**Background**
Bottlers and preform moulders run injection presses that make PET preforms, 32 at a time. The preforms leave the mould still soft, and the press cannot wait for them to harden. A small builder of automation makes a side-entry take-out robot for such presses, to order, one customer at a time, about 40 a year. It has a general machine shop, sheet-metal and welding bays and a paint line. Foundries, moulders, platers, heat treaters, gear cutters and drive suppliers are within a day's drive.

**Goals**
- Take each shot from the open mould, cool it, and deliver it into open cartons up to 650 mm high in front of the machine.
- Keep up with a 7 s press cycle, and hold the mould open for no more than 3.5 s.
- Cool every preform for at least 12 s outside the mould.
- Carry 500 kg on the entry arm, tooling included, over 1,700 mm of travel. A shot weighs up to 4 kg.
- Meet the mould cores within 0.5 mm each time.
- Guard the press clamp, and keep dry air round the cold mould.

**Constraints**
- Mould: four columns at 140 mm, eight rows at 50 mm, its middle 1,360 mm above the floor. The halves open 600 mm, of which the cores take 130 mm.
- Preforms: 30 mm neck, body to suit a 22 mm bore, tip radius 10 mm.
- Floor space, with the guard and with doors shut: 5,300 x 4,500 mm. Clear height: 3,000 mm.
- Mass: 4,000 kg at most.
- Supplies: 400 V three-phase, 14 kW; air at 6 bar; cooling water at 4 bar.
- No oil may reach the preforms.
- Press signals to EUROMAP 67; safety functions to ISO 13849-1, level d.
- Works cost: 85,000 euros at most.

# The design

**Three shots in hand**

Cooling time sets the tooling. With a 7 s cycle and two shots on the arm, a preform stays for one cycle plus the 2 s or so until hand-over, about 9 s. That misses the 12 s. With three shots it stays about 16 s.

So the take-out plate carries 96 water-cooled tubes, three sets side by side between the mould's columns. Their pitch is 140 / 3 = 46.7 mm. A tube with its water jacket is 45 mm across, which leaves 1.7 mm between neighbours. The arm stops one tube pitch further along for each shot, both in the mould and at the hand-over.

A second plate with 32 suction cups then pulls out the oldest shot, turns it over and drops it on a belt. All this happens in the cabinet while the press is already moulding again.

**Moving 500 kg at 2 m/s**

To travel 1,700 mm at 2 m/s and 5 m/s² takes 1.7/2 + 2/5 = 1.25 s. In, a 0.4 s dwell and out make 2.9 s.

I allow a moving mass of 950 kg: 500 kg of load, 200 kg for arm, carriage and hoses, and a rotor that acts like 250 kg through the gears. It needs 950 x 5 = 4.75 kN. Over a 7 s cycle, with four ramps of 0.4 s, the effective force is 4.75 x √(1.6/7) = 2.3 kN.

A ball screw loses here. At a 40 mm lead it would turn at 3,000 rpm, and a 40 mm screw 2 m long whirls before it gets there. I choose a hardened helical rack and pinion of module 3. Its 30 teeth and helix angle give 300 mm a turn. A 36 N m servo through a 5:1 planetary reducer gives 36 x 5 x 0.95 / 0.0477 = 3.58 kN rated, and 8.9 kN at peak.

The motor stands still and the rack rides on the arm. A travelling motor and reducer would add 68 kg and a flexing power cable. A track roller behind the rack takes the force that parts the teeth. The motor bracket is clamped in slotted ears, which set the mesh.

**Arm, rails and beam**

The arm is a 6061 hollow extrusion, 180 x 120 x 15 mm before milling. The load hangs 833 mm beyond the carriage: 4,905 N x 833 mm gives about 15 MPa and, without counting the arm plate's help, 0.8 mm of sag. The sag is steady, but no axis moves up or down, so the levelling feet set the height for it.

About the carriage's middle the moment is 4.9 kN x 1.29 m = 6.3 kN m. Two size 45 rails take it on six long blocks, two at the front and one at the rear of each rail. I estimate 9 kN on the worst block, rated 125 kN.

The rails need straight seats, which a large welded cabinet cannot offer. The beam is therefore a weldment of its own, 200 x 300 x 12 mm box section with a flat-bar rail bed. It is stress relieved, then milled in one set-up, shimmed level and bolted to two columns.

If the power fails at full speed, a shock absorber 20 mm beyond each end takes 2,700 J over 100 mm. The arm brings ½ x 950 x 2² = 1,900 J. A faulty drive still pushing with 8.9 kN would add 890 J, 2,790 J in all, so a larger absorber is needed.

**Water and vacuum in one 60 mm plate**

The mould leaves 470 mm beside the cores. Separate manifolds behind the tubes would eat into that, so the passages are drilled in the plate. Level galleries carry water and upright ones behind the tubes carry vacuum, with 3 mm of metal between them; one more upright bore returns the water. Water enters at the bottom and rises row by row, driving the air out. From the tubes' mouths to the rearmost hose is about 380 mm, plus the necks.

Each tube is turned from 6061 with five water grooves under a jacket. One hollow screw, whose head is the domed seat for the preform's tip, holds it and passes the vacuum.

**Turning the shot over cheaply**

The transfer slide hangs under the roof on two size 25 rails and moves 400 mm. A 1 kW servo gives 0.95 kN; some 80 kg at 5 m/s² need 0.4 kN.

For the quarter turn, a third servo axis would give positions that nobody needs. The cost limit decides for an air cylinder of 40 mm bore. Its crank pin moves 35 mm either side of the shaft's height, so a 70 mm stroke gives exactly 90°. At 0.59 MPa the weaker side pushes 0.62 kN, on a lever of 35 mm at both ends: over 21 N m. The shot, 4 kg at 120 mm, needs 4.7 N m to hold it.

The belt runs at 47 rpm x π x 84 mm = 12.4 m/min and clears the gripper's 450 mm in 2.2 s. Its top is 969 mm high, so the chute's tip stays 767 mm above the floor and over the carton.

**Frame, cabinet and guard**

At 40 a year and this cost, the frame is sawn box section, welded and painted; castings would need patterns. A mineral-cast base would damp better, but a slab only 100 mm thick weighs 2.38 x 1.8 x 0.1 x 2,400 = 1,030 kg, about 400 kg more than the steel base and deck, which would use up nearly all the spare mass.

Panels, tall doors and the clamp guard are laser-cut 2 mm sheet, bent where they need stiffness; the two doors over the belt are clear polycarbonate, 5 mm thick. Outer cut edges are broken by hand. The guard stands on its own welded frame and is tied to the cabinet.

The 800 mm high air dryer would reach 3,100 mm on the roof, and beside the cabinet it would use up the spare floor. It goes inside, with a duct over the roof.

**Bought parts and lines**

Servos, reducers, guides, pump, valves, dryer and controls are bought. A drag chain in a trough takes water, vacuum, air, grease and signals to the arm; hanging loops serve the slide. Air for the preforms passes an oil-mist filter. Door switches, stop buttons and the press's gates go to one safety relay, which brakes both servo axes and then removes torque and air.

**Assembly and service**

1. Weld, paint and level the frame; fit the controls, pump and dryer.
2. Bolt in the finished beam, then the carriage, drive and arm.
3. Leak-test the tube plate on the bench and dowel it to the arm.
4. Fit the slide and gripper, and push in the conveyor, then fit its motor.
5. Close the panels, set up the guard, tie the robot to the press and teach it.

The entry motor lifts out through the roof, between the two slide beams. The tube plate has crane threads in its top edge.

**Check against the brief**

- 500 kg over 1,700 mm: met by calculation, 4.75 kN needed of 8.9 kN.
- Mould open: met, 2.9 s of 3.5 s. Cycle: not yet shown, about 6 s of 7 s with all moves in sequence. The arm's 2.9 s and the slide's 2 x 0.6 s are worked out; grip, drop and both turns are still to be timed.
- Cooling: 16 s, so the time is met; preform temperature and even flow through the rows are to be tested.
- Meeting the cores within 0.5 mm: to be tested. Tooth play of 0.16 mm and reducer play of 0.04 mm add up to 0.2 mm; stopping from one side removes most of it. Under 500 kg the arm's tilt adds up to 0.4 mm of height error at the outer columns, unless the beam's shims take it out.
- Mould opening and cartons: met, 380 mm plus necks in 470 mm, and 767 mm over 650 mm.
- Floor and height: met, about 4,720 x 4,080 mm of 5,300 x 4,500 mm, and 2,600 mm of 3,000 mm at the duct.
- Mass: not yet shown, estimated at 3,570 kg of 4,000 kg without the panels that the clamp guard lacks; to be summed again with them.
- Power: drives, pump and dryer add up to 13.82 kW and the controls' 0.24 kW brings it to 14.06 kW, just over the 14 kW supply; to be measured. The draw over a cycle must be worked out first; if it stays over, the dryer must shrink or the buyer be asked for more.
- Clamp guard: not yet met. The walls begin 700 mm above the floor, and a person could get under them to the clamp. Before release, fixed panels must close this gap; how low they have to reach, and whether they must also shut the space under the cabinet's overhang, is to be assessed with the press. The model doesn't have these panels yet. Nor does it guard the opening over the belt, from 969 to 1,296 mm, where a hand can reach the gripper: a tunnel or light curtain must be added. Dry air: supplied, with the dew point to be tested. Oil-free air: filtered, to be tested. Grease: open, as the slide's pinion and rails hang over the belt and need a drip tray, which isn't in the model yet.
- EUROMAP 67: signals provided. Level d: to be validated.
- Works cost: not costed; parts and hours have to be summed against the 85,000 euros. The air-driven turn and the sawn, welded frame serve it.

The lift sets the size of the eye bolts: when the cabinet is lifted, the rear right one carries an estimated 1,190 kg, and if the rear left sling goes slack, that bolt's share too, roughly 1,700 kg in all. M20 bolts, good for 1,200 kg, would have 10 kg to spare in the first case and be 500 kg short in the second. So all four are M30, good for 3,200 kg each, in pads 30 mm thick. The pads' welds have a throat of 5 mm; on the rear right pad those along the slide beam alone, 2 x 130 mm, take the 16.7 kN at 13 MPa. The cabinet must still be lifted under a spreader, and never with heavier tooling fitted.

design.py (build123d, millimetres) builds the pieces and their assembly, and ends with product, the parts list, where each made piece names the folder of its shop programs. Part 1 of 6:

FILE: design.py
"""Side-entry PET preform take-out robot: cabinet, entry arm with cooling tubes, transfer slide, flip gripper, belt and press hood.
X runs along the front toward the press, Y into the cabinet, Z up."""
import itertools
import math
from collections import Counter
from functools import cache
from types import SimpleNamespace

from build123d import *


X, Y, Z = Vector(1, 0, 0), Vector(0, 1, 0), Vector(0, 0, 1)
ADD, CUT = Mode.ADD, Mode.SUBTRACT
STAND = (Align.CENTER, Align.CENTER, Align.MIN)


def pm(half, middle=0):
    return middle - half, middle + half


def row(first, pitch, count):
    return [first + pitch * i for i in range(count)]


def spread(pitch, count, middle=0):
    return row(middle - pitch * (count - 1) / 2, pitch, count)


def grid(*axes):
    """Every point with these x, y and z; each is a number or a list of numbers."""
    return [Vector(*p) for p in itertools.product(*(a if isinstance(a, (list, tuple)) else [a] for a in axes))]


def ring(diameter, count, z=0, start=0):
    return [Vector(diameter / 2, 0, z).rotate(Axis.Z, start + 360 * i / count) for i in range(count)]


# Threads: pitch, clearance hole, counterbore
PITCH = {4: 0.7, 5: 0.8, 6: 1, 8: 1.25, 10: 1.5, 12: 1.75, 16: 2, 20: 2.5, 24: 3, 30: 3.5}
CLEAR = {4: 4.5, 5: 5.5, 6: 6.6, 8: 9, 10: 11, 12: 13.5, 16: 17.5}
SINK = {6: 11, 8: 15, 10: 18, 12: 20}
CLINCH, RIVET_NUT = {4: 5.4, 5: 6.4}, {6: (9, 14), 8: (11, 16)}  # holes, and the rivet nuts' lengths
LEAD, DOWEL_PRESS = 0.5, 0.03
EDGE_BREAK, COVERED_HOLE = 0.3, 24  # the chamfer on the cut edges of the outer sheets, and the largest hole that goes without
# Screws and nuts on the moving bodies, the drives and the pump are set with threadlocker

# Cabinet frame
length, depth, height = 2640, 1800, 2300
post, broad, corner_depth = 80, 100, 120
wall, base_wall, tube_corner = 5, 6, 8
heavy, heavy_wall, slide_beam_wall = 200, 10, 8  # bearers, columns and drive post
base_length, base_z = 2380, 215
deck_z = base_z + broad
sill_z = deck_z + post
door_w, door_h = 600, 1380
door_xs = (post, post + door_w + broad)
transom_z = sill_z + door_h
top_z = height - post
bay_x = (door_xs[1] + door_w + post, length - broad)
apron_z, lintel_z, mid_rail_z = 785, 1945, 935
bearer_xs = (500, 1250, 2100)
rib_xs = (730, 1420)
deck_t = 10
floor_z = deck_z + deck_t
pad, foot_block_t, lift_pad_t, eye_at = 210, 25, 30, 120
foot_spots = grid((pad / 2, base_length - pad / 2), (pad / 2, depth - pad / 2), 0)
floor_pad, floor_pad_t = 280, 8

# Panels and doors
sheet_t, gap, lip, lug, lug_t, lug_hole = 2, 3, 20, 40, 12, 24
roof_inset, roof_split = 20, rib_xs[1]
roof_screw_xs = (300, 800, 1340, 1500, 2000, 2500)
soffit_ys = spread(700, 3, depth / 2)
press_window = ((255, 1640), (1050, 1730))
air_recess, air_recess_at = (300, 220, 100), (1685, 515)
door_lip, door_open = 25, 120
tongue_z = -door_lip - lug_t - 1
hinge_zs, hinge_off, hinge_pitch, hinge_reach = spread(478, 3, sill_z + door_h / 2), 7, 42, 18
latch_at, latch_screws, latch_body = (228, -42), (-23, 105), (-16, 98)
stop_button_at = (111, 314)
guard_w, guard_h, guard_t, guard_z = 532, 644, 5, 1618
guard_axes, guard_off = (bay_x[0] + 2, bay_x[1] - 2), 14
guard_hinge_zs, guard_screw_zs, guard_reach = pm(222), pm(35), 19
handle_x, handle_pitch, handle_d, strike_x = 460, 128, 8, 475
switch_size, switch_pitch, door_switch_x = (60, 24, 20), 40, door_w - 100
# On the rear wall: the hand-held touch panel in its holder, a second stop button and the mains isolator
touch_at, touch_size, touch_screws, touch_holder_t = (300, -140), (270, 210, 45), grid(pm(60), -20, 0), 3
rear_button_at, touch_gland_at = (60, -40), (120, -300)
isolator_at, isolator_size, isolator_screws, isolator_glands = Vector(post + door_w + broad / 2, depth, 1200), (96, 160, 90), grid(0, pm(90), 0), grid(pm(26), -80, 50)

# Control box behind the tall doors
box_x, box_y, box_top, box_t = (post, 1395), (post, 425), 1800, 2.5  # welded all round to posts, transoms and deck
fan_box, fan_box_x, fan_pitch = (440, 300, 150), 1000, 105
lid_holes = {"motor": (400, 338.5, 40), "slide": (560, 350, 40), "signal": (1290, 330, 40), "vent": (fan_box_x, 345, 90)}
side_holes = ((300, 520, 40), (300, 620, 40), (300, 400, 40))
vent_at, vent_size = Vector(700, box_y[1], 520), 125
resistor_at, resistor_size, resistor_screws, resistor_hole = Vector(450, box_y[1], 1400), (420, 120, 130), grid(pm(230), 0, 0), Vector(760, box_y[1], 1400)
earth_stud, earth_flange, earth_lug = (8, 12), (16, 3), (24, 1, 3.3)  # thread and length; the lug's reach, thickness and wire height
# name: place on the back wall (x, z), width, height, depth, grams
devices = {
    "Main breaker": (200, 620, 90, 150, 85, 1200, "moulded-case circuit breaker, 3-pole, 400 V 40 A"),
    "Mains filter": (200, 900, 70, 250, 90, 1800, "three-phase mains filter, 400 V 42 A"),
    "Contactor": (200, 1190, 55, 90, 100, 600, "contactor with mirror contact, 3-pole 400 V 40 A, coil 24 V"),
    "Branch breakers": (500, 1190, 108, 90, 75, 700, "two miniature circuit breakers, 3-pole, 400 V 6 A"),
    "Entry drive": (400, 1500, 130, 280, 210, 6000, "servo drive 400 V 7.5 kW, 26 A, 65 A peak, quick stop, safe torque off, safely limited speed, brake output"),
    "Transfer drive": (560, 1500, 65, 190, 180, 1800, "servo drive 400 V 1 kW, 3.5 A, 11 A peak, quick stop, safe torque off, safely limited speed, brake output"),
    "Power supply": (480, 900, 65, 125, 115, 1000, "power supply 400 V to 24 V 10 A, fused"),
    "PLC": (1000, 1480, 300, 100, 85, 1500, "PLC 24 V with EtherCAT master, 32 inputs, 24 outputs and the EUROMAP 67 cycle signals"),
    "Safety relay": (900, 1190, 90, 110, 115, 600, "configurable safety relay 24 V, PL e: sixteen two-channel inputs, instant and delayed outputs, and two contacts for the EUROMAP 67 stop circuit"),
    "Motor starters": (1130, 1190, 165, 130, 110, 1900, "three motor starters with breakers, 400 V 6 A, coils 24 V"),
    "Terminal row": (1070, 720, 420, 60, 50, 900, "row of 64 spring terminals, eight of them fused, with earth bar, 500 V 41 A"),
}
contactor_pitch, device_ear = 90, 10

# Entry axis: beam, size 45 rails, carriage and arm
stroke, axis_z = 1700, 1360
overtravel, buffer_stroke = 20, 100  # from each end of the stroke to its shock absorber, and on into it
run_out = overtravel + buffer_stroke
arm_x, arm_mid_y, arm_section, arm_h, arm_wall = (240, 2290), 1200, 180, 120, 15
arm_corner, arm_skim, rack_seat = 4, 1, 2  # milled off the front and the back, and off the top under the rack
arm_y = pm(arm_section / 2 - arm_skim, arm_mid_y)
carriage_l, carriage_h, carriage_t, carriage_land, carriage_sink = 920, 250, 30, 5, (18, 13)
carriage_x = arm_x[0] + carriage_l / 2
carriage_back = arm_y[1] + carriage_t
rail45 = SimpleNamespace(w=45, h=38, length=2880, pitch=105, count=28, screw=12, sink=(20, 17), total=70, block=(171, 86), under=9.5, holes=(80, 60), thread=(10, 17))
rail25 = SimpleNamespace(w=23, h=22, length=760, pitch=60, count=13, screw=6, sink=(11, 9), total=40, block=(84, 48), under=5.5, holes=(35, 35), thread=(6, 8))
# On each rail two blocks at the front and one at the rear: with 500 kg on the tool none bears more than 9 kN of its 125
rail_gauge, block_gap, block_reach = 164, 4, (carriage_l - rail45.block[0]) / 2
block_xs = (-block_reach, block_reach - rail45.block[0] - block_gap, block_reach)
land_w = rail_gauge - rail45.block[1] - 0.1
beam_mid = carriage_x + stroke / 2
seat_y = carriage_back + rail45.total
bed_t, shoulder = 30, 5
land_y = seat_y - shoulder
beam_l, beam_h, beam_wall, beam_y = 2900, 300, 12, land_y + bed_t
beam_top = axis_z + beam_h / 2
# The beam is a weldment of its own, machined after stress relief, and is shimmed and bolted onto the columns
column_d, column_cap, column_cap_t, column_shim_t, beam_foot_t = 150, (330, 180), 20, 2, 25
column_screws, column_hole = grid(pm(135), pm(60), 0), 20
column_spots = grid(bearer_xs[::2], beam_y + heavy / 2, beam_top - beam_h - beam_foot_t - column_shim_t - column_cap_t)
column_y = beam_y + (heavy - column_d) / 2
# Of two dowels far apart one enters a round hole, the other a slot that is this much longer than wide, which leaves their distance free
dowel_float = 2
arm_screws, arm_dowels, arm_dowel_d, dowel_play = grid(spread(240, 4), 0, pm(25)), grid(pm(420), 0, 0), 16, 0.03
# Arm, 500 kg and rotor carry 1900 J at 2 m/s; a shock absorber takes 2700 J with 27 kN, and a dowel in each stop takes that in shear
stop_size, stop_screws, stop_dowel = (100, 76, 62), grid(pm(22), pm(24), 0), (16, 40)
buffer_d, buffer_l, buffer_rod_d, buffer_head, buffer_flange, buffer_screws = 45, 215, 16, (32, 15), (60, 12), grid(pm(23), pm(23), 0)
stop_reach = stroke / 2 + run_out + stop_size[0] + buffer_l + buffer_head[1]
# The outer switches trip the safety relay in the overtravel; the middle one is covered only while the arm is clear of the mould
sensor_xs = (arm_x[0] - 8, 800, arm_x[0] + carriage_l + stroke + 8)
sensor_y, sensor_foot, sensor_t, sensor_gap = arm_y[1] + carriage_t / 2, (150, 190), 5, 2
arm_plate_x, arm_plate_h, arm_plate_t = (1290, 2314), 420, 30
arm_plate_screws = grid((1325, 1485, 1650, 1850, 2050, 2250), 0, pm(30))
big_holes, small_holes = grid((1410, 1560), 0, 0), grid(1490, 0, pm(137))
spare_holes = grid((1325, 1420, 1570, 1640), 0, pm(180)) + grid((1345, 1440, 1540, 1630), 0, pm(85))
grease_at, grease_size, grease_screws = Vector(1040, sensor_y, axis_z - carriage_h / 2), (110, 24, 20), grid(pm(46), 0, 0)
grease_outlets, grease_hole = spread(12, 6), Vector(80, 0, 108)

# Entry and transfer drives: servo, planetary reducer, helical pinion of 30 teeth and rack
teeth, helix, pressure_angle, backlash = 30, math.acos(0.3 * math.pi), math.radians(20), 0.08
entry_drive = SimpleNamespace(
    flange=180, flange_t=18, pilot=114.3, circle=200, screw=12, motor_l=480, rotor=110, motor_shaft=(35, 70),
    square=176, square_t=16, out_pilot=130, out_circle=200, out_screw=12, body=172, neck=146, gear_z=(62, 122), adapter=(147, 197), ratio=5, clamp=(8, 27, 6, 177),
    shaft=40, shrink=0.04, brush=104, collar=20, spacer=6, key=(12, 8, 45), recess=(56, 10), washer=(52, 9), end_screw=12,
    module=3, rack=29, drop=92, rack_l=2000, rack_start=-1850, rack_screw=8, rack_sink=(14, 9), rack_holes=row(62.5, 125, 16), rack_edge=10)
transfer_drive = SimpleNamespace(
    flange=80, flange_t=10, pilot=70, circle=90, screw=6, motor_l=150, rotor=44, motor_shaft=(19, 35),
    square=90, square_t=14, out_pilot=70, out_circle=100, out_screw=6, body=84, neck=74, gear_z=(34, 76), adapter=(95, 125), ratio=10, clamp=(5, 14.5, 3, 110),
    shaft=22, shrink=0.02, brush=62, collar=8, spacer=10, key=(6, 6, 25), recess=(34, 10), washer=(30, 6), end_screw=8,
    module=2, rack=24, drop=60, rack_l=480, rack_start=-440, rack_screw=6, rack_sink=(11, 7), rack_holes=spread(125, 4, 240), rack_edge=8)
pinion_clear = 2
rack_pin = (10, 40)  # reamed through rack and arm once the rack lies against its shoulder
drive_at = Vector(2140, 1232, axis_z + arm_h / 2 - rack_seat + entry_drive.drop)
# A track roller runs on the back of the rack, opposite the pinion, and takes the force that parts the teeth
backup_d, backup_w, backup_stud, backup_holder, backup_screw_xs = 40, 20, (18, 36.5), (236, 44, 38), pm(104)
backup_thread, backup_seat = 19, (backup_stud[0] + 0.01, 20)  # NUKR 40: the thread at the end of its stud, and the H7 seat for its plain shank
brush_stem, brush_top = 10, 24
bracket_w, bracket_t, bracket_h, shelf_front, cheek_x, cheek_t = 240, 20, 110, 116, 106, 12  # the shelf ends short of the passing arm plate
drive_post_d, drive_post_y, drive_post_top = 100, beam_y + 90, top_z - 20
drive_ear_t, drive_ear_h, mesh_room, shim_t, rib_t = 16, 115, 8, 1, 10
upright_y, post_face_y = beam_y - 6 - bracket_t - drive_at.Y, drive_post_y - drive_at.Y
tongue_ys, tongue_h = (upright_y + bracket_t, post_face_y - mesh_room), drive_ear_h - 5
bracket_screws = grid(0, 215, pm(32, 57))
cowl, cowl_z, bar_size, bar_z = 200, 90, (260, 50, 12), 190
cowl_fan, cowl_fan_circle, cowl_room = (150, 38), 166, 80
bar_screws = grid(pm(66), 0, pm(11))

# Take-out plate: three shots of 4 x 8 cavities at a preform mould's pitch of 140 x 50
tool_x = 2040
cavity_pitch, row_pitch, columns, rows, shots = 140, 50, 4, 8, 3
tube_pitch = cavity_pitch / shots
tube_xs, tube_zs = spread(tube_pitch, columns * shots), spread(row_pitch, rows)
water_zs = spread(row_pitch, rows + 1)
plate_w, plate_h, plate_t = 640, 470, 60
plate_at = Vector(tool_x - tube_pitch, arm_y[0] - arm_plate_t - plate_t, axis_z)
water_d, water_y, vacuum_d, vacuum_y, return_d, return_y = 22.5, 16, 16.5, 38.5, 18.5, 40
water_thread, vacuum_thread, return_thread, fine_pitch, plug_l, plug_room = 24, 18, 20, 1.5, 10, 16
water_ports = grid(pm(tube_pitch / 2, tube_xs[-1]), 0, -188)
vacuum_ports = [Vector(x, 0, z) for x, z in zip(spread(tube_pitch, shots), row(-179, 42, shots))]
channel_l, channel_w, channel_depth, feed_d = (columns - 1) * cavity_pitch, 26, 10.5, 13
seal_cord, seal_r, seal_groove = 3, 17.5, (4, 2.4)  # the O-rings are squeezed 20 percent, and stay in their grooves by 3 percent of stretch
port_seal, port_recess, tube_seal, tube_recess = (22, 2.5), (27, 2), (6, 1.5), (9, 1.15)  # bore and cord; diameter and depth
vacuum_bore, elbow_thread, fitting_l, fitting_room, tail_l = 25, 33, 12, 20, 40
plate_screws, plate_dowels, plate_dowel_d = grid(pm(305), 0, (-175, -75, 75, 175)), grid(pm(305), 0, 25), 12
lifting_threads = grid(pm(cavity_pitch), vacuum_y, plate_h / 2)  # the plate is changed under the crane, with the arm run out
tube_l, tube_d, tube_bore, tube_floor, jacket_d = 110, 42, 22, 15, 45
tube_foot, tube_foot_l, tube_pin, tube_pin_r = 14, 4, (4, 10), 14
tube_mouth, groove_root, groove_w, groove_zs = (27, 14), 38, 6, row(16, 17, 5)
port_r, port_d, port_depth, slot_w, slot_root = 15, 5, 26, 6, 16
insert_l, insert_stem, dome_r, dome_depth, suction_d, socket_af = 20, 35, 10, 8, 3, 5

# Hoses to the arm, pump and dryer
trough_x, trough_w, trough_z, trough_h, trough_t, trough_arm_xs = (440, 2080), 190, 895, 50, 3, (550, 2050)
chain_y, chain_end, chain_xs = arm_mid_y, (50, 170, 72), (1990, 1130)
chain_ways = {"vacuum": (-38, 0, 48), "water in": (17, 0, 27), "water out": (48, 0, 27), "air": (-6, 20, 8), "signal": (-6, 0, 8), "grease": (-6, -20, 6)}  # across, up, diameter
chain_screws = grid(pm(15), pm(70), 0)
vacuum_line = chain_y + chain_ways["vacuum"][0]
valve_at, valve_size = Vector(1480, vacuum_line, axis_z - arm_h / 2), (200, 76, 140)
valve_screws, valve_air_z, valve_plug_z, pump_bore = grid(pm(88), pm(29), 0), -85, -120, 40
lubricator_at, lubricator_feet, lubricator_outlets = Vector(860, 1620, floor_z), grid(pm(45), pm(72), 0), grid(60, spread(20, 3), 25)
pump_at, pump_feet, mount_h = Vector(1640, 900, floor_z), grid(pm(110), pm(125), 0), 25
pump_inlet = Vector(95, 0, 370)
dryer_at, dryer_size, dryer_feet = Vector(1075, 780, floor_z), (560, 480, 800), grid(pm(220), pm(262), 0)
dryer_gland, dryer_vents, dryer_vent_d, dryer_foot_t = Vector(dryer_size[0] / 2, -180, 60), grid(-130, pm(110), 0), 100, 8
manifold_at, manifold_feet = Vector(1930, 1230, floor_z), grid(pm(27), pm(63), 0)
roof_leads = ((2480, 300), (2800, 300))
deck_holes = {"mains": (200, 260, 32.5), "water": (1760, 1230, 80),
              **{name: (dryer_at.X + s.X, dryer_at.Y + s.Y, dryer_vent_d + 10) for name, s in zip(("fresh air", "wet air"), dryer_vents)}}
hanger_x, hanger_y, hanger_t, clamp_size, clamp_z = rib_xs[1] + post / 2, 505, 8, (28, 230, 30), 2025
loop_x, clamp_screws = hanger_x + hanger_t + clamp_size[0] / 2, grid(0, pm(50), 0)
loop_ways = {"motor": (410, 10), "encoder": (421, 7), "grease": (567, 6), "air": (580, 10), "signal": (595, 6)}
plug_at, plug_size = Vector(1610, 210, 1870), (32, 50)
duct_d, duct_r, duct_from, duct_to = 150, 170, (1000, 780), 3840

# Transfer axis: size 25 rails under the roof
travel, slide_overtravel = 400, 10
slide_beam_xs = (1860, 2300)  # the entry motor lifts out between them
slide_bed_x, slide_bed_y, slide_bed_t, slide_land, bed_shim = (1815, 2340), (110, 910), 25, 3, (9, 24, 3)
slide_land_z = top_z - bed_shim[2] - slide_bed_t
slide_bed_z = slide_land_z + slide_land
slide_bed_screws = grid((1875, slide_beam_xs[1]), (135, 290, 620, 885), 0)
slide_gauge, slide_span, slide_y = 220, 180, 290
slide_x, slide_l, slide_t = (1735, 2185), 280, 20
slide_top = slide_bed_z - rail25.total
slide_z = slide_top - slide_t
slide_drive_at = Vector(1790, 210, slide_z)
slide_stop, slide_stop_pitch, slide_buffer = (30, 70, 34), 44, (32, 50)
striker_y = slide_y - 50
slide_stop_ys = pm(travel / 2 + slide_overtravel + slide_stop[0] + slide_buffer[1], striker_y + travel / 2)
slide_sensors = grid(2090, pm((travel + slide_l + slide_overtravel) / 2, slide_y + travel / 2), 0)

# Head, hanger rods and flip unit
head_w, head_t, head_y, head_z = 250, 15, 268, 1730
head_window, head_window_z = (120, 148), 1851
rod_d, rod_play, rod_xs, holder, holder_zs = 25, 0.04, pm(97), (56, 50, 60), (1767, 1932)
rod_y = head_y + head_t + holder[1] / 2
holder_screws = grid(pm(19), 0, pm(18))
head_screw_xs, head_valve_screws = (-55, 0, 55), grid(pm(35), 0, pm(86))
yoke_z, yoke_t = 1575, 25
rod_stud, rod_spare = 24, 22  # fine-pitch nuts above and below the yoke bar set the height and tilt of the cups by 5 either way
pivot = Vector(tool_x, 408, axis_z)
cheek_gap, yoke_cheek_t, cheek_boss, cheek_screw_ys = 60, 15, 30, pm(13, rod_y)
lever_gap, lever_t, lever_boss, lever_foot, lever_screw_zs = 18, 20, 20, (-52, -93), (-65, -84)
lever_dowel, lever_dowel_z = (6, 16), sum(lever_screw_zs) / 2
flip_stroke, pin_d, cylinder_w, cylinder_l = 70, 12, 54, 108
crank = Vector(0, -flip_stroke / 2, -flip_stroke / 2)
anchor = Vector(0, crank.Y, 195)
bearing_d, bearing_od, bearing_w, bearing_land, bearing_relief = 20, 42, 12, 27, 36  # 6004-2RS
bearing_seat, tight_journal, slip_journal = bearing_od - 0.02, bearing_d + 0.01, bearing_d - 0.01
flip_shaft_l, shaft_washer, shaft_thread = cheek_gap + 2 * bearing_w - 0.5, (26, 6), (8, 22)
grip_w, grip_h, grip_t, grip_tab = 540, 450, 12, (30, 290)
cup_spots = grid(spread(cavity_pitch, columns), 0, tube_zs)
stem_l, cup_l, tee_z, tee_reach, tee_turn, barb_d = 52, 20, 11.5, 13, 25, 4.5

# Belt conveyor, on 40 series profile with 8 slot
bar, slot_lip = 40, 4.3
belt_rail_xs, belt_z, belt_rail_y = pm(440, tool_x), 925, (-1060, 680)
inner_w = belt_rail_xs[1] - belt_rail_xs[0] - bar
roller_ys, roller_d, roller_wall, roller_l, belt_w, belt_t = (-1140, 760), 84, 4, 830, 810, 2
crown_h, crown_l = 0.5, 200  # each roller tapers toward both ends, which keeps the belt in the middle
stub_disc, stub_reach = 15, (inner_w - roller_l) / 2 + bar
stub_seat, roller_float = 78, 1  # the bore for a stub, and the room behind each bearing
drive_journal, drive_key = (18, 78), (6, 6, 40)
leg_ys, leg_z, leg_plate_t = (-795, -247), (180, belt_z - bar), 10
side_tie_zs, cross_tie_zs = (255, 680), (215, 745)
gusset_t, gusset_hole = 5, 24
end_plate_y, end_plate_t, end_slot_y, ear_y, ear_zs, cap_circle = (-80, 165), 15, 125, -62, pm(25), 56
jack_y, jack_size = 182, (18, 18, 76)
guide_t, guide_l, guide_z, guide_flare, guide_angle = 1.5, 940, (932, 1080), 100, 38
guide_ys, guide_screw_ys, guide_end_zs = (-710, 232), pm(300), (1005, 1055)
bed_sheet_y, bed_sheet_top = (-1085, 705), belt_z + roller_d / 2 - 0.5
chute_root, chute_slope, chute_l, chute_tip, chute_wall = Vector(tool_x, -1240, 895), 25, 300, 390, 160
speed_at, speed_size, speed_screw_ys = Vector(1582, -675, 873), (76, 96, 146), pm(26)
stay_l, stay_t, stay_foot = 148, 3, 90

# Hood over the press clamp. The press, and the lubricators' pipes inside the hood, are left off
hood_x, hood_y, hood_z, hood_seam, hood_top, cover_top = (2650, 4680), -2150, 700, 1943, 2200, height
hood_t, hood_lip, hood_return = sheet_t, 45, 22
hood_tube, hood_wall, hood_foot = 60, 3, (120, 10)
hood_mid, hood_w = sum(hood_x) / 2, hood_x[1] - hood_x[0]
hood_wall_z = (hood_z + hood_seam) / 2
hood_inner = hood_w - 2 * (hood_t + hood_tube)
hood_leg_xs = pm((hood_inner - hood_tube) / 2, hood_mid)
hood_leg_ys = (-1200, hood_t + hood_tube / 2, depth - hood_tube / 2)
hood_side_screws, hood_end_screws, cover_side_screws = spread(620, 4, hood_y / 2), spread(800, 3), spread(480, 4, depth / 2)
stiffener_ys, stiffener_zs, stiffener = (-1123, -683), (1193, 1660), (20, 40)
pull_at, pull_size = (-900, 1295), (84, 24)
recess_xs, recess_z, recess = (3150, 4230), 1200, (400, 400, 150)
recess_screws, recess_hole, recess_spares = grid(pm(55), 0, 0), 40, grid(pm(120), 0, 0)
wall_spare, fascia_spare = (-15, 1780), (-45, 1980)  # open fixing holes beside the cabinet
air_hole_at, hood_hole_at = Vector(-115, 25, 0), Vector(-150, 160, 0)
tower_at, tower_circle, tower_h, lens_h = Vector(4585, -2050, hood_top + hood_t), 54, 196, 44
tie_zs, tie_x, tie_h, tie_t, tie_screw_xs = (1000, 1800), (2555, 3000), 120, 10, (length - broad / 2, hood_leg_xs[0])
tie_pad, tie_pitch = (60, 120, 20), 60


# ---------------------------------------------------------------- features
def facing(spots, way):
    return [Location(Plane(Vector(s), z_dir=way)) for s in spots]


def moved(spots, by):
    return [Vector(s) + Vector(by) for s in spots]


def block(xs, ys, zs, mode=ADD):
    with Locations((min(xs), min(ys), min(zs))):
        Box(*(max(v) - min(v) for v in (xs, ys, zs)), align=Align.MIN, mode=mode)


def boss(d, long, spots, along=Z, mode=ADD):
    with Locations(*facing(spots, along)):
        Cylinder(d / 2, long, align=STAND, mode=mode)


def drill(d, deep, spots, along=-Z):
    boss(d, deep, spots, along, CUT)


def pointed(d, deep, spots, along):
    """A hole with the drill's point."""
    drill(d, deep, spots, along)
    with Locations(*facing(moved(spots, along * deep), along)):
        Cone(d / 2, 0, 0.3 * d, align=STAND, mode=CUT)


def counterbore(screw, through, spots, along=-Z, sink=None):
    d, deep = sink or (SINK[screw], screw + 1)
    drill(CLEAR[screw], through, spots, along)
    drill(d, deep, spots, along)


def seat(d, deep, spots, along=-Z):
    """A reamed or bored hole with its lead-in."""
    drill(d, deep, spots, along)
    with Locations(*facing(spots, along)):
        Cone(d / 2 + LEAD, d / 2, LEAD, align=STAND, mode=CUT)


def slab(w, h, r, zs, spots=((0, 0),), plane=Plane.XY, mode=ADD):
    """Rectangles with round corners, between two heights over the plane."""
    with BuildSketch(plane.offset(min(zs))) as outline:
        with Locations(*[tuple(s)[:2] for s in spots]):
            if r < min(w, h) / 2:
                RectangleRounded(w, h, r)
            else:
                SlotOverall(max(w, h), min(w, h), rotation=0 if w >= h else 90)
    extrude(outline.sketch, max(zs) - min(zs), dir=plane.z_dir, mode=mode)


def dowel_slot(wide, deep, spot):
    """A slot along X in a face that looks toward +Y, with its lead-in."""
    with BuildSketch(Plane(spot, x_dir=X, z_dir=-Y)) as outline:
        SlotOverall(wide + dowel_float, wide)
    extrude(outline.sketch, deep, mode=CUT)
    chamfer(edges(Select.LAST).group_by(Axis.Y)[-1], LEAD)


def deburred(sheet, size, t=sheet_t):
    """The sheet with its cut edges chamfered on both sides, but for short ends at its bends and the holes that a screw head or grommet covers. Size 0: as cut."""
    with BuildPart() as part:
        add(sheet)
        if size:
            cuts = [face for face in part.faces() if face.area < t * face.outer_wire().length / 2]
            rims = [edge for edge, count in Counter(edge for face in cuts for edge in face.edges()).items() if count == 1]
            chamfer([edge for edge in rims if (edge.radius > COVERED_HOLE / 2 if edge.is_closed else edge.length > 10 * t)], size)
    return part.part


def prism(corners, zs, plane=Plane.XY, mode=ADD):
    with BuildSketch(plane.offset(min(zs))) as outline:
        with BuildLine():
            Polyline(*corners, close=True)
        make_face()
    extrude(outline.sketch, max(zs) - min(zs), dir=plane.z_dir, mode=mode)


def octagon(across, cut):
    a, b = across / 2, across / 2 - cut
    return [(a, -b), (a, b), (b, a), (-b, a), (-a, b), (-a, -b), (-b, -a), (b, -a)]


def hexagon(flats):
    return [(p.X, p.Y) for p in ring(flats / math.cos(math.pi / 6), 6)]


def turned(profile, mode=ADD):
    """Revolves (radius, z) corners about Z."""
    with BuildSketch(Plane.XZ) as half:
        with BuildLine():
            Polyline(*profile, close=True)
        make_face()
    revolve(half.sketch, Axis.Z, mode=mode)


def fold(a, b, out, up, straight, t, angle=90):
    """A flange on the edge a to b of the sheet's inner face, bent toward up with a radius of one thickness."""
    a, b = Vector(a), Vector(b)
    run = Vector(straight, 0).rotate(Axis.Z, angle)
    with BuildSketch(Plane(a, x_dir=out, z_dir=out.cross(up))) as section:
        with BuildLine():
            inner, outer = CenterArc((0, t), t, -90, angle), CenterArc((0, t), 2 * t, -90, angle)
            Polyline(inner @ 1, inner @ 1 + run, outer @ 1 + run, outer @ 1)
            Line(inner @ 0, outer @ 0)
        make_face()
    extrude(section.sketch, (b - a).length, dir=(b - a).normalized())


def tray(w, h, t, lips, short=1):
    """A sheet of w x h overall with its face on z = 0. lips: depth of the flange on the right, top, left and bottom, 0 for none."""
    x0, x1, y0, y1 = -w / 2 + 2 * t * bool(lips[2]), w / 2 - 2 * t * bool(lips[0]), -h / 2 + 2 * t * bool(lips[3]), h / 2 - 2 * t * bool(lips[1])
    block((x0, x1), (y0, y1), (-t, 0))
    corners = [Vector(x1, y0, -t), Vector(x1, y1, -t), Vector(x0, y1, -t), Vector(x0, y0, -t)]
    for k, out in enumerate((X, Y, -X, -Y)):
        if lips[k]:
            a, b = corners[k], corners[(k + 1) % 4]
            way = (b - a).normalized()
            fold(a + way * short * bool(lips[k - 1]), b - way * short * bool(lips[(k + 1) % 4]), out, -Z, lips[k] - 2 * t, t)


def box_tube(size, t=wall, r=tube_corner):
    """A hollow section along the longest of its three sizes, from the origin corner."""
    k = size.index(max(size))
    middle = Vector(*(0 if i == k else size[i] / 2 for i in range(3)))
    plane = Plane(middle, x_dir=(X, Y, Z)[(k + 1) % 3], z_dir=(X, Y, Z)[k])
    w, h = size[(k + 1) % 3], size[(k + 2) % 3]
    with BuildSketch(plane) as section:
        RectangleRounded(w, h, r)
        RectangleRounded(w - 2 * t, h - 2 * t, r - t, mode=CUT) if r > t else Rectangle(w - 2 * t, h - 2 * t, mode=CUT)
    extrude(section.sketch, size[k])


def plain_tube(size, t=wall, r=tube_corner):
    with BuildPart() as tube:
        box_tube(size, t, r)
    return tube.part


ORIGIN = [Vector(0, 0, 0)]


# ---------------------------------------------------------------- standard parts
@cache
def cap_screw(d, long):  # ISO 4762
    head, key = {4: (7, 3), 5: (8.5, 4), 6: (10, 5), 8: (13, 6), 10: (16, 8), 12: (18, 10), 16: (24, 14)}[d]
    with BuildPart() as screw:
        turned([(0, -long), (d / 2 - 0.6, -long), (d / 2, 0.6 - long), (d / 2, 0), (head / 2, 0), (head / 2, 0.9 * d), (0.44 * head, d), (0, d)])
        prism(hexagon(key), (0.45 * d, d), mode=CUT)
    return screw.part


@cache
def button_screw(d, long):  # ISO 7380
    head, high, key = {4: (7.6, 2.2, 2.5), 5: (9.5, 2.75, 3), 6: (10.5, 3.3, 4), 8: (14, 4.4, 5)}[d]
    with BuildPart() as screw:
        turned([(0, -long), (d / 2 - 0.6, -long), (d / 2, 0.6 - long), (d / 2, 0), (head / 2, 0), (head / 2, 0.15 * high), (0.42 * head, 0.55 * high), (0.25 * head, high), (0, high)])
        prism(hexagon(key), (0.4 * high, high), mode=CUT)
    return screw.part


@cache
def sunk_screw(d, long):  # ISO 10642
    with BuildPart() as screw:
        turned([(0, -long), (d / 2 - 0.6, -long), (d / 2, 0.6 - long), (d / 2, -0.62 * d), (1.12 * d, 0), (0, 0)])
        prism(hexagon(0.625 * d), (-0.35 * d, 0), mode=CUT)
    return screw.part


@cache
def set_screw(d, long):  # ISO 4026
    with BuildPart() as screw:
        turned([(0, -long), (d / 2 - 0.6, -long), (d / 2, 0.6 - long), (d / 2, 0), (0, 0)])
        prism(hexagon(d / 2), (-3, 0), mode=CUT)
    return screw.part


@cache
def nut(d, thin=False):  # ISO 4032 and ISO 4035
    flats, high = {5: (8, 4.7), 6: (10, 5.2), 8: (13, 6.8), 10: (16, 8.4), 12: (18, 6 if thin else 10.8), 24: (36, 12 if thin else 21.5)}[d]
    with BuildPart() as part:
        prism(hexagon(flats), (0, high))
        boss(d, high, ORIGIN, mode=CUT)
    return part.part


@cache
def collar(bore, outside, thick):
    with BuildPart() as part:
        boss(outside, thick, ORIGIN)
        boss(bore, thick, ORIGIN, mode=CUT)
    return part.part


@cache
def dowel(d, long):  # ISO 2338
    with BuildPart() as pin:
        turned([(0, 0), (0.4 * d, 0), (d / 2, 0.1 * d), (d / 2, long - 0.1 * d), (0.4 * d, long), (0, long)])
    return pin.part


@cache
def diamond_pin(d, long, shank):
    """Its head is relieved on both sides along X, and bears only along Y."""
    with BuildPart() as pin:
        add(dowel(d, long))
        for side in (-1, 1):
            prism([(side * d / 8, d / 2), (side * 0.4 * d, 0), (side * d / 8, -d / 2), (side * d, -d / 2), (side * d, d / 2)], (shank, long), mode=CUT)
    return pin.part


@cache
def o_ring(bore, cord):
    with BuildPart() as seal:
        Torus((bore + cord) / 2, cord / 2)
    return seal.part


@cache
def clinch_nut(d):
    shank, body = CLINCH[d] / 2, {4: 7.9, 5: 8.7}[d] / 2
    with BuildPart() as part:
        turned([(d / 2, -0.9), (shank, -0.9), (shank, 0), (body, 0), (body, 2), (d / 2, 2)])
    return part.part


@cache
def rivet_nut(d):
    outside, long = RIVET_NUT[d]
    with BuildPart() as part:  # without the bulb that setting raises behind the wall
        turned([(d / 2, -long), (outside / 2 - LEAD, -long), (outside / 2, LEAD - long), (outside / 2, 0), (d / 2, 0)])
    return part.part


@cache
def e_clip():  # DIN 6799 size 9
    with BuildPart() as clip:
        boss(18.5, 1.1, ORIGIN)
        boss(9, 1.1, ORIGIN, mode=CUT)
        block((0, 10), pm(3.8), (0, 1.1), CUT)
    return clip.part


@cache
def parallel_key(wide, high, long):  # DIN 6885 A, lying along Z with its underside on x = 0
    with BuildPart() as key:
        slab(wide, long, wide, (0, high), plane=Plane.YZ)
    return key.part


@cache
def buffer(d, long, stud):
    with BuildPart() as part:
        turned([(0, -1.5 * stud), (stud / 2, -1.5 * stud), (stud / 2, 0), (d / 2, 0), (d / 2, 0.6 * long), (0.38 * d, long), (0, long)])
    return part.part


@cache
def grommet(hole, t):
    with BuildPart() as part:
        turned([(hole / 2 - 3, -3), (hole / 2, -3), (hole / 2 + 1.5, -1), (hole / 2 + 1.5, 0), (hole / 2, 0), (hole / 2, t), (hole / 2 + 3, t), (hole / 2 + 3, t + 3), (hole / 2 - 3, t + 3)])
    return part.part


# ---------------------------------------------------------------- welded frame
hinge_screws = grid(post + gap / 2 - hinge_reach, 0, [z + dz for z in hinge_zs for dz in spread(hinge_pitch, 3)])
guard_post_zs = [guard_z + z + dz for z in guard_hinge_zs for dz in guard_screw_zs]
stay_xs, stay_zs = (bay_x[0] - 17, bay_x[1] + 40), pm(bar / 2, belt_z)
switch_screws = grid(pm(switch_pitch / 2), switch_size[1] / 2 + 4, 0)
catch_xs = (guard_axes[0] + strike_x, guard_axes[1] - strike_x)
cross_l = depth - 2 * post


def make_corner_post():
    return plain_tube((post, corner_depth, height - base_z), base_wall)


def make_door_post():
    with BuildPart() as tube:
        add(make_corner_post())
        drill(5, base_wall, moved(hinge_screws, (0, 0, -base_z)), Y)
    return tube.part


def make_base_rail():
    return plain_tube((base_length - 2 * post, post, broad), base_wall)


def make_end_rail():
    return plain_tube((post, depth - 2 * corner_depth, broad), base_wall)


def make_base_tie():
    return plain_tube((post, cross_l, broad), base_wall)


def make_bearer():
    return plain_tube((heavy, cross_l, broad), heavy_wall, 2 * heavy_wall)


def make_sill():
    return plain_tube((bay_x[0] - 2 * post, post, post))


def make_end_bar():
    return plain_tube((post, depth - 2 * corner_depth, post))


def make_rear_mullion():
    with BuildPart() as tube:
        box_tube((broad, post, top_z - sill_z))
        drill(5, wall, grid(broad / 2, post, [isolator_at.Z + s.Y - sill_z for s in isolator_screws]), -Y)
    return tube.part


def make_door_mullion():
    with BuildPart() as tube:
        box_tube((broad, post, top_z - sill_z))
        drill(5, wall, moved(hinge_screws, (broad - post, 0, -sill_z)), Y)
    return tube.part


def make_rear_post():
    """It carries the hinges of the service door."""
    with BuildPart() as tube:
        box_tube((post, post, top_z - deck_z))
        drill(5, wall, [Vector(post - s.X, post, s.Z - deck_z) for s in hinge_screws], -Y)
    return tube.part


def make_bay_post():
    start = (post - bay_x[0], 0, -deck_z)
    with BuildPart() as tube:
        box_tube((post, post, top_z - deck_z))
        drill(5, wall, moved(grid(guard_axes[0] - guard_reach, 0, guard_post_zs), start), Y)
        drill(RIVET_NUT[8][0], wall, moved(grid(stay_xs[0], 0, stay_zs), start), Y)
    return tube.part


def make_short_post():
    return plain_tube((post, post, apron_z - base_z), base_wall)


def make_apron():
    return plain_tube((length - bay_x[0], post, post))


def make_press_post():
    start = (-bay_x[1], 0, -apron_z - post)
    with BuildPart() as tube:
        box_tube((broad, post, height - apron_z - post))
        drill(5, wall, moved(grid(guard_axes[1] + guard_reach, 0, guard_post_zs), start), Y)
        drill(RIVET_NUT[8][0], wall, moved(grid(stay_xs[1], 0, stay_zs), start), Y)
    return tube.part


def make_tie_post():
    return plain_tube((broad, post, height - apron_z - post))


def make_tie_pad():
    w, h, t = tie_pad
    with BuildPart() as plate:
        slab(w, h, 5, (-t, 0), plane=Plane.XZ)
        drill(16, t, grid(0, 0, pm(tie_pitch / 2)), Y)
    return plate.part


def make_transom():
    with BuildPart() as tube:
        box_tube((door_w, post, broad))
        drill(5, wall, moved(switch_screws, (door_switch_x, door_lip + 2, 0)), Z)
    return tube.part


def make_lintel():
    with BuildPart() as tube:
        box_tube((bay_x[1] - bay_x[0], post, broad))
        drill(5, wall, [s + Vector(x - bay_x[0], 1, 0) for x in catch_xs for s in switch_screws], Z)
    return tube.part


def make_top_rail():
    with BuildPart() as tube:
        box_tube((bay_x[1] - post, post, post))
        drill(5, wall, grid([x - post for x in roof_screw_xs], post / 2, post))
    return tube.part


def make_roof_rib():
    return plain_tube((post, cross_l, post))


def make_soffit_rail():
    with BuildPart() as tube:
        add(make_roof_rib())
        drill(5, wall, grid(post / 2, [y - post for y in soffit_ys], post))
    return tube.part


def slide_beam(k):
    with BuildPart() as tube:
        box_tube((post, cross_l, post), slide_beam_wall, 1.5 * slide_beam_wall)
        drill(8, slide_beam_wall, moved([s for s in slide_bed_screws if abs(s.X - slide_beam_xs[k]) < post / 2], (post / 2 - slide_beam_xs[k], -post, 0)), Z)
        if k == 0:  # room for the tips of the eye bolts
            drill(32, slide_beam_wall, grid(post / 2, pm(depth / 2 - eye_at, cross_l / 2), post))
    return tube.part


def make_left_slide_beam():
    return slide_beam(0)


def make_right_slide_beam():
    return slide_beam(1)


def make_foot_block():
    with BuildPart() as plate:
        slab(pad, pad, tube_corner, (0, foot_block_t))
        drill(24, foot_block_t, ORIGIN, Z)
    return plate.part


def make_lifting_pad():
    with BuildPart() as plate:
        slab(pad, pad, tube_corner, (0, lift_pad_t), [(pad / 2, pad / 2)])
        drill(30, lift_pad_t, grid(eye_at, eye_at, 0), Z)
    return plate.part


def make_floor_pad(edge=EDGE_BREAK):
    with BuildPart() as plate:
        slab(floor_pad, floor_pad, 5, (0, floor_pad_t))
    return deburred(plate.part, edge, floor_pad_t)


def make_panel_lug():
    with BuildPart() as plate:
        prism([(10, 0), (lug, 0), (lug, lug - 8), (lug - 8, lug), (0, lug), (0, 10)], (-lug_t, 0))
        drill(6, lug_t, grid(lug_hole, lug_hole, 0))
    return plate.part


def make_door_keeper():
    with BuildPart() as plate:
        prism([(0, -30), (0, 30), (8 - lug, 30), (-lug, 22), (-lug, -22), (8 - lug, -30)], (-lug_t, 0))
    return plate.part


def deck(xs):
    def on(spots):
        return [Vector(s.X - xs[0], s.Y - post - 2, deck_t) for s in spots if xs[0] < s.X < xs[1]]

    with BuildPart() as plate:
        block((0, xs[1] - xs[0]), (0, cross_l - 4), (0, deck_t))
        drill(8, deck_t, on(moved(pump_feet, pump_at) + moved(manifold_feet, manifold_at) + moved(dryer_feet, dryer_at) + moved(lubricator_feet, lubricator_at)))
        for x, y, d in deck_holes.values():
            if spots := on(grid(x, y, 0)):
                drill(d, deck_t, spots)
    return plate.part


def make_left_deck():
    return deck((post + 2, bearer_xs[1] - 1))


def make_right_deck():
    return deck((bearer_xs[1] + 1, base_length - post - 2))


def make_column():
    return plain_tube((heavy, column_d, column_spots[0].Z - floor_z), heavy_wall, 2 * heavy_wall)


def column_plate(t, hole):
    with BuildPart() as plate:
        slab(*column_cap, 8, (0, t))
        drill(hole, t, column_screws, Z)
    return plate.part


def make_column_cap():
    """The wide holes let the beam be squared to the mould."""
    return column_plate(column_cap_t, column_hole)


def make_column_shim():  # as many are fitted as bring the beam level
    return column_plate(column_shim_t, CLEAR[16])


def make_beam_foot():
    return column_plate(beam_foot_t, 16)


def make_drive_post():
    return plain_tube((heavy, drive_post_d, drive_post_top - beam_top), heavy_wall, 2 * heavy_wall)


def make_entry_beam():
    with BuildPart() as tube:
        box_tube((beam_l, heavy, beam_h), beam_wall, 2 * beam_wall)
        drill(6, beam_wall, moved(grid(sensor_xs, [sensor_y + y for y in sensor_foot], beam_h), (beam_l / 2 - beam_mid, -beam_y, 0)))
    return tube.part


bed_rail_holes, bed_stop_spots = grid(spread(rail45.pitch, rail45.count), pm(rail_gauge / 2), -shoulder), grid(pm(stop_reach), 0, -shoulder)
bed_stop_holes = [spot + s for spot in bed_stop_spots for s in stop_screws]


def make_rail_bed():
    """The arm's moment pushes the rails apart, against the shoulders on their outer sides."""
    with BuildPart() as bed:
        block(pm(beam_l / 2), pm(carriage_h / 2), (-bed_t, 0))
        block(pm(beam_l / 2), pm((rail_gauge + rail45.w) / 2), (-shoulder, 0), CUT)
        drill(rail45.screw, bed_t, bed_rail_holes)
        drill(12, bed_t, bed_stop_holes)
        seat(stop_dowel[0] + dowel_play, bed_t, bed_stop_spots)
    return bed.part


def make_drive_ear():
    """The slots set the mesh of pinion and rack."""
    front, rear, through = tongue_ys[0] + mesh_room, post_face_y + 70, pm(drive_ear_t / 2)
    with BuildPart() as plate:
        slab(rear - front, drive_ear_h, 4, through, [((front + rear) / 2, drive_ear_h / 2)], Plane.YZ)
        slab(28, 18, 9, through, [(s.Y, s.Z) for s in bracket_screws], Plane.YZ, CUT)
    return plate.part


def make_ear_rib():
    with BuildPart() as plate:
        prism([(-70, 0), (-10, -80), (30, -80), (30, 0)], pm(rib_t / 2))
    return plate.part


def make_cable_hanger():
    half, low, high = clamp_size[1] / 2, -35, top_z + 60 - clamp_z
    with BuildPart() as plate:
        prism([(-half - 25, low), (half + 25, low), (half + 25, high), (half, high), (half, -low), (-half, -low), (-half, high), (-half - 25, high)], (0, hanger_t), Plane.YZ)
        drill(6, hanger_t, clamp_screws, X)
    return plate.part


def make_trough_arm():
    with BuildPart() as tube:
        box_tube((60, column_y - chain_y + trough_w / 2, 40))
        drill(5, wall, grid(30, pm(60, trough_w / 2), 40))
    return tube.part


def make_levelling_foot():
    with BuildPart() as foot:
        turned([(0, 0), (118, 0), (118, 10), (112, 16), (40, 28), (24, 34), (24, 46), (12, 46), (12, 250), (0, 250)])
        prism(hexagon(36), (46, 70))
    return foot.part


def make_eye_bolt():  # DIN 580 M30
    with BuildPart() as bolt:
        turned([(0, -45), (15, -45), (15, 0), (32.5, 0), (32.5, 8), (22, 18), (0, 18)])
        with Locations(Plane.XZ.offset(0) * Pos(0, 55)):
            Torus(42, 12)
    return bolt.part


# ---------------------------------------------------------------- panels and doors
def opening(way, level, across, zs):
    """An opening in the frame: the place of its middle, seen from outside, its width and its height."""
    middle = (sum(across) / 2, level) if way.Y else (level, sum(across) / 2)
    return Location(Plane((*middle, sum(zs) / 2), x_dir=Z.cross(way), z_dir=way)), across[1] - across[0], zs[1] - zs[0]


end_ys, low_xs, low_zs = (corner_depth, depth - corner_depth), (bay_x[0], base_length - post), (deck_z, apron_z)
door_bays = [(-Y, 0, (x, x + door_w)) for x in door_xs] + [(Y, depth, (door_xs[1], door_xs[1] + door_w))]  # the third, at the rear, leads to the mechanics
openings = {
    "Upper panel": [opening(*bay, (transom_z + broad, top_z)) for bay in door_bays],
    "Lintel panel": [opening(-Y, 0, bay_x, (lintel_z + broad, top_z))],
    "Service panel": [opening(-Y, 0, low_xs, low_zs)],
    "Upper end panel": [opening(-X, 0, end_ys, (mid_rail_z + broad, top_z))],
    "Lower end panel": [opening(-X, 0, end_ys, (sill_z, mid_rail_z))],
    "Rear panel": [opening(Y, depth, (post, post + door_w), (sill_z, top_z))],
    "Rear bay panel": [opening(Y, depth, bay_x, (apron_z + post, top_z))],
    "Rear low panel": [opening(Y, depth, low_xs, low_zs)],
    "Press low panel": [opening(X, base_length, (post, depth - post), low_zs)],
    "Press panel": [opening(X, length, (post, depth - post), (apron_z + post, top_z))],
}
door_places = [opening(*bay, (sill_z, transom_z))[0] for bay in door_bays]


def panel(name, flanged=True):
    """It lies flush on four corner lugs; large ones are stiffened by flanges between the lugs."""
    _, w, h = openings[name][0]
    with BuildPart() as sheet:
        if flanged:
            tray(w - 2 * gap, h - 2 * gap, sheet_t, [lip] * 4, short=lug + 5)
        else:
            slab(w - 2 * gap, h - 2 * gap, 8, (-sheet_t, 0))
        drill(CLEAR[6], sheet_t, grid(pm(w / 2 - lug_hole), pm(h / 2 - lug_hole), 0))
    return sheet.part


def make_upper_panel(edge=EDGE_BREAK):
    return deburred(panel("Upper panel", False), edge)


def make_lintel_panel(edge=EDGE_BREAK):
    return deburred(panel("Lintel panel", False), edge)

def make_service_panel(edge=EDGE_BREAK):
    middle = openings["Service panel"][0][0].position
    with BuildPart() as sheet:
        add(panel("Service panel", False))
        slab(air_recess[0] - 2 * sheet_t, air_recess[1] - 2 * sheet_t, 3, (-sheet_t, 0), [(air_recess_at[0] - middle.X, air_recess_at[1] - middle.Z)], mode=CUT)
    return deburred(sheet.part, edge)


def make_upper_end_panel(edge=EDGE_BREAK):
    return deburred(panel("Upper end panel"), edge)


def make_lower_end_panel(edge=EDGE_BREAK):
    return deburred(panel("Lower end panel"), edge)


def make_rear_panel(edge=EDGE_BREAK):
    return deburred(panel("Rear panel"), edge)


def make_rear_bay_panel(edge=EDGE_BREAK):
    with BuildPart() as sheet:
        add(panel("Rear bay panel"))
        drill(CLEAR[5], sheet_t, moved(touch_screws, touch_at))
        drill(22.5, sheet_t, grid(*rear_button_at, 0))
        drill(20.5, sheet_t, grid(*touch_gland_at, 0))
    return deburred(sheet.part, edge)


def make_touch_panel():
    """It is carried to the bay or the mould for teaching; a stop button on its face and an enabling switch on its side."""
    w, h, t = touch_size
    with BuildPart() as terminal:
        slab(w, h, 14, (0, t), [(0, h / 2)])
        slab(172, 130, 2, (t - 1.5, t), [(-30, h - 85)], mode=CUT)
        boss(22, 4, grid(spread(50, 3, -30), 30, t))
        boss(22, 12, grid(w / 2 - 38, h - 40, t))
        boss(38, 12, grid(w / 2 - 38, h - 40, t + 12))
        slab(16, 60, 4, (10, 35), [(-w / 2, h / 2)])
        boss(18, 30, grid(25 - w / 2, 0, t / 2), -Y)
    return terminal.part


def make_panel_holder():
    t, front = touch_holder_t, touch_holder_t + touch_size[2] + 1
    with BuildPart() as holder:
        slab(160, 190, 6, (0, t), [(0, 60)])
        block(pm(80), (-t, 0), (0, front + t))
        block(pm(80), (0, 14), (front, front + t))
        drill(CLEAR[5], t, touch_screws, Z)
    return holder.part


def make_isolator():
    w, h, d = isolator_size
    with BuildPart() as switch:
        slab(w, h, 8, (0, d))
        slab(20, h + 40, 5, (0, 4))
        slab(64, 64, 6, (d, d + 6))
        boss(52, 12, grid(0, 0, d + 6))
        slab(14, 60, 4, (d + 6, d + 34))
        boss(30, 24, isolator_glands, -Y)
        drill(8, 14, grid(-7, 16, d + 26), X)
        drill(CLEAR[5], 4, isolator_screws, Z)
    return switch.part


def make_rear_low_panel(edge=EDGE_BREAK):
    """The slots let the pump's heat out."""
    with BuildPart() as sheet:
        add(panel("Rear low panel", False))
        slab(8, 130, 4, (-sheet_t, 0), grid(spread(30, 22), pm(80), 0), mode=CUT)
    return deburred(sheet.part, edge)


def make_press_low_panel(edge=EDGE_BREAK):
    return deburred(panel("Press low panel"), edge)


def make_press_panel(edge=EDGE_BREAK):
    middle, (ys, zs) = openings["Press panel"][0][0].position, press_window
    with BuildPart() as sheet:
        add(panel("Press panel"))
        slab(ys[1] - ys[0], zs[1] - zs[0], 10, (-sheet_t, 0), [(sum(ys) / 2 - middle.Y, sum(zs) / 2 - middle.Z)], mode=CUT)
    return deburred(sheet.part, edge)


def make_air_recess():
    with BuildPart() as sheet:
        tray(air_recess[0], air_recess[1], sheet_t, [air_recess[2]] * 4)
        drill(CLINCH[5], sheet_t, moved(recess_screws, (0, 55, 0)))
        drill(recess_hole, sheet_t, [air_hole_at])
    return sheet.part


def roof(xs):
    with BuildPart() as sheet:
        block(xs, (roof_inset, depth - roof_inset), (0, sheet_t))
        drill(CLEAR[5], sheet_t, grid([x for x in roof_screw_xs if xs[0] < x < xs[1]], (post / 2, depth - post / 2), sheet_t))
    return sheet.part


def make_left_roof(edge=EDGE_BREAK):
    with BuildPart() as sheet:
        add(roof((roof_inset, roof_split - 0.5)))
        slab(2 * pad + 24, 2 * pad + 24, 10, (0, sheet_t), grid(0, (0, depth), 0), mode=CUT)
        slab(duct_d + 80, duct_d + 10, 40, (0, sheet_t), [(duct_from[0] + 30, duct_from[1])], mode=CUT)
    return deburred(sheet.part, edge)


def make_right_roof(edge=EDGE_BREAK):
    with BuildPart() as sheet:
        add(roof((roof_split + 0.5, length - roof_inset)))
        slab(pad + 24, 2 * pad + 24, 10, (0, sheet_t), grid(slide_beam_xs[0] - eye_at + pad / 2, (0, depth), 0), mode=CUT)
        drill(20, sheet_t, grid(*roof_leads[0], sheet_t))
    return deburred(sheet.part, edge)


def make_soffit():
    span = length - base_length
    with BuildPart() as sheet:
        slab(span + 30, cross_l - 2 * lug - 20, 5, (0, sheet_t))
        drill(CLEAR[5], sheet_t, grid(pm(span / 2), [y - depth / 2 for y in soffit_ys], sheet_t))
    return sheet.part


door_hinge_screws = [Vector(gap / 2 + hinge_reach - door_w / 2, s.Z - sill_z - door_h / 2, 0) for s in hinge_screws]


def make_door(edge=EDGE_BREAK):
    with BuildPart() as sheet:
        tray(door_w - 2 * gap, door_h - 2 * gap, sheet_t, [door_lip] * 4)
        drill(CLINCH[5], sheet_t, door_hinge_screws)
        slab(26.5, latch_body[1] - latch_body[0] + 0.5, 2, (-sheet_t, 0), [(latch_at[0], latch_at[1] + sum(latch_body) / 2)], mode=CUT)
        drill(CLEAR[4], sheet_t, grid(latch_at[0], [latch_at[1] + y for y in latch_screws], 0))
    return deburred(sheet.part, edge)


def make_stop_door(edge=EDGE_BREAK):
    with BuildPart() as sheet:
        add(make_door(edge=0))
        drill(22.5, sheet_t, grid(*stop_button_at, 0))
    return deburred(sheet.part, edge)


def make_door_strike():
    with BuildPart() as plate:
        slab(36, door_lip + 1 - sheet_t, 3, pm(lug_t / 2), [(0, (door_lip + 1 + sheet_t) / 2)])
    return plate.part


def hinge_leaf(side):
    block((6.5 * side, 30 * side), (hinge_off - 4, hinge_off), pm(58))
    drill(CLEAR[5], 4, grid(hinge_reach * side, hinge_off, spread(hinge_pitch, 3)), -Y)


def make_hinge_leaf():
    with BuildPart() as leaf:
        hinge_leaf(-1)
        for z in (-58, 20):
            boss(12, 38, grid(0, 0, z))
            block((-7, 0), (hinge_off - 4, hinge_off), (z, z + 38))
        boss(6, 40, grid(0, 0, -20))
    return leaf.part


def make_hinge_flap():
    """The nose on its knuckle meets the fixed leaf when the door is open."""
    with BuildPart() as flap:
        hinge_leaf(1)
        boss(12, 39.9, grid(0, 0, -19.95))
        block((0, 7), (hinge_off - 4, hinge_off), pm(19.95))
        with Locations(Rot(0, 0, door_open)):
            block((-11, -4), (0, hinge_off - 4), pm(15))
        boss(6.1, 40, grid(0, 0, -20), mode=CUT)
    return flap.part


def sector(r, start, end):
    return [(0, 0)] + [tuple(Vector(r, 0).rotate(Axis.Z, start + (end - start) * k / 6))[:2] for k in range(7)]


def make_latch_body():
    with BuildPart() as body:
        slab(32, 142, 4, (0, 6), [(0, sum(latch_body) / 2)])
        slab(26, latch_body[1] - latch_body[0], 2, (-24, 0), [(0, sum(latch_body) / 2)])
        slab(22, 78, 3, (4.5, 6), [(0, 58)], mode=CUT)
        drill(16.1, 30, grid(0, 0, 6))
        prism(sector(11.5, -15, 105), (-16, -10), mode=CUT)
        drill(4, 5, grid(0, latch_screws, 0), Z)
    return body.part


def make_latch_barrel():
    with BuildPart() as barrel:
        boss(16, 7 - tongue_z, grid(0, 0, tongue_z))
        prism(sector(11, -15, 15), (-15.95, -10.05))
        block(pm(4), pm(4), (tongue_z - 3.5, tongue_z))
        block(pm(1), pm(5), (2, 7), CUT)
        drill(5, 14, grid(0, 0, tongue_z - 3.5), Z)
    return barrel.part


def make_latch_tongue():
    with BuildPart() as tongue:
        slab(64, 18, 6, (-4, 0), [(22, 0)])
        block(pm(4), pm(4), (-4, 0), CUT)
    return tongue.part


def make_stop_button():
    with BuildPart() as button:
        turned([(0, -16), (11, -16), (11, 0), (15, 0), (15, 10), (11, 12), (11, 18), (20, 18), (20, 26), (14, 31), (0, 33)])
    return button.part


def make_stop_contacts():
    with BuildPart() as contacts:
        slab(30, 40, 3, (-44, 0))
        drill(22, 16, ORIGIN)
    return contacts.part


def make_door_switch():
    with BuildPart() as switch:
        block(pm(switch_size[0] / 2), (0, switch_size[1]), (-switch_size[2], 0))
        drill(CLEAR[5], switch_size[2], switch_screws)
    return switch.part


guard_face = guard_off - guard_t


def make_guard_door():
    with BuildPart() as pane:
        slab(guard_w, guard_h, 6, (-guard_off, -guard_face), [(guard_w / 2 + 3, 0)], Plane.XZ)
        drill(CLEAR[5], guard_t, grid(guard_reach, guard_face, [z + dz for z in guard_hinge_zs for dz in guard_screw_zs]), Y)
        drill(CLEAR[4], guard_t, grid(handle_x, guard_face, pm(handle_pitch / 2)), Y)
    return pane.part


def make_guard_hinge():
    with BuildPart() as leaf:
        block((-28, -2), (guard_off - 3, guard_off), pm(53))
        for z in (-53, 26):
            boss(14, 27, grid(0, 0, z))
            block((-7, -2), (0, guard_off), (z, z + 27))
        boss(6, 52, grid(0, 0, -26))
        drill(CLEAR[5], 3, grid(-guard_reach, guard_off, guard_screw_zs), -Y)
    return leaf.part


def make_guard_flap():
    with BuildPart() as flap:
        block((8, 28), (guard_face - 3, guard_face), pm(53))
        boss(14, 51.9, grid(0, 0, -25.95))
        block((2, 10), (2, guard_face), pm(25.95))
        boss(6.1, 52, grid(0, 0, -26), mode=CUT)
        drill(CLEAR[5], 3, grid(guard_reach, guard_face, guard_screw_zs), -Y)
    return flap.part
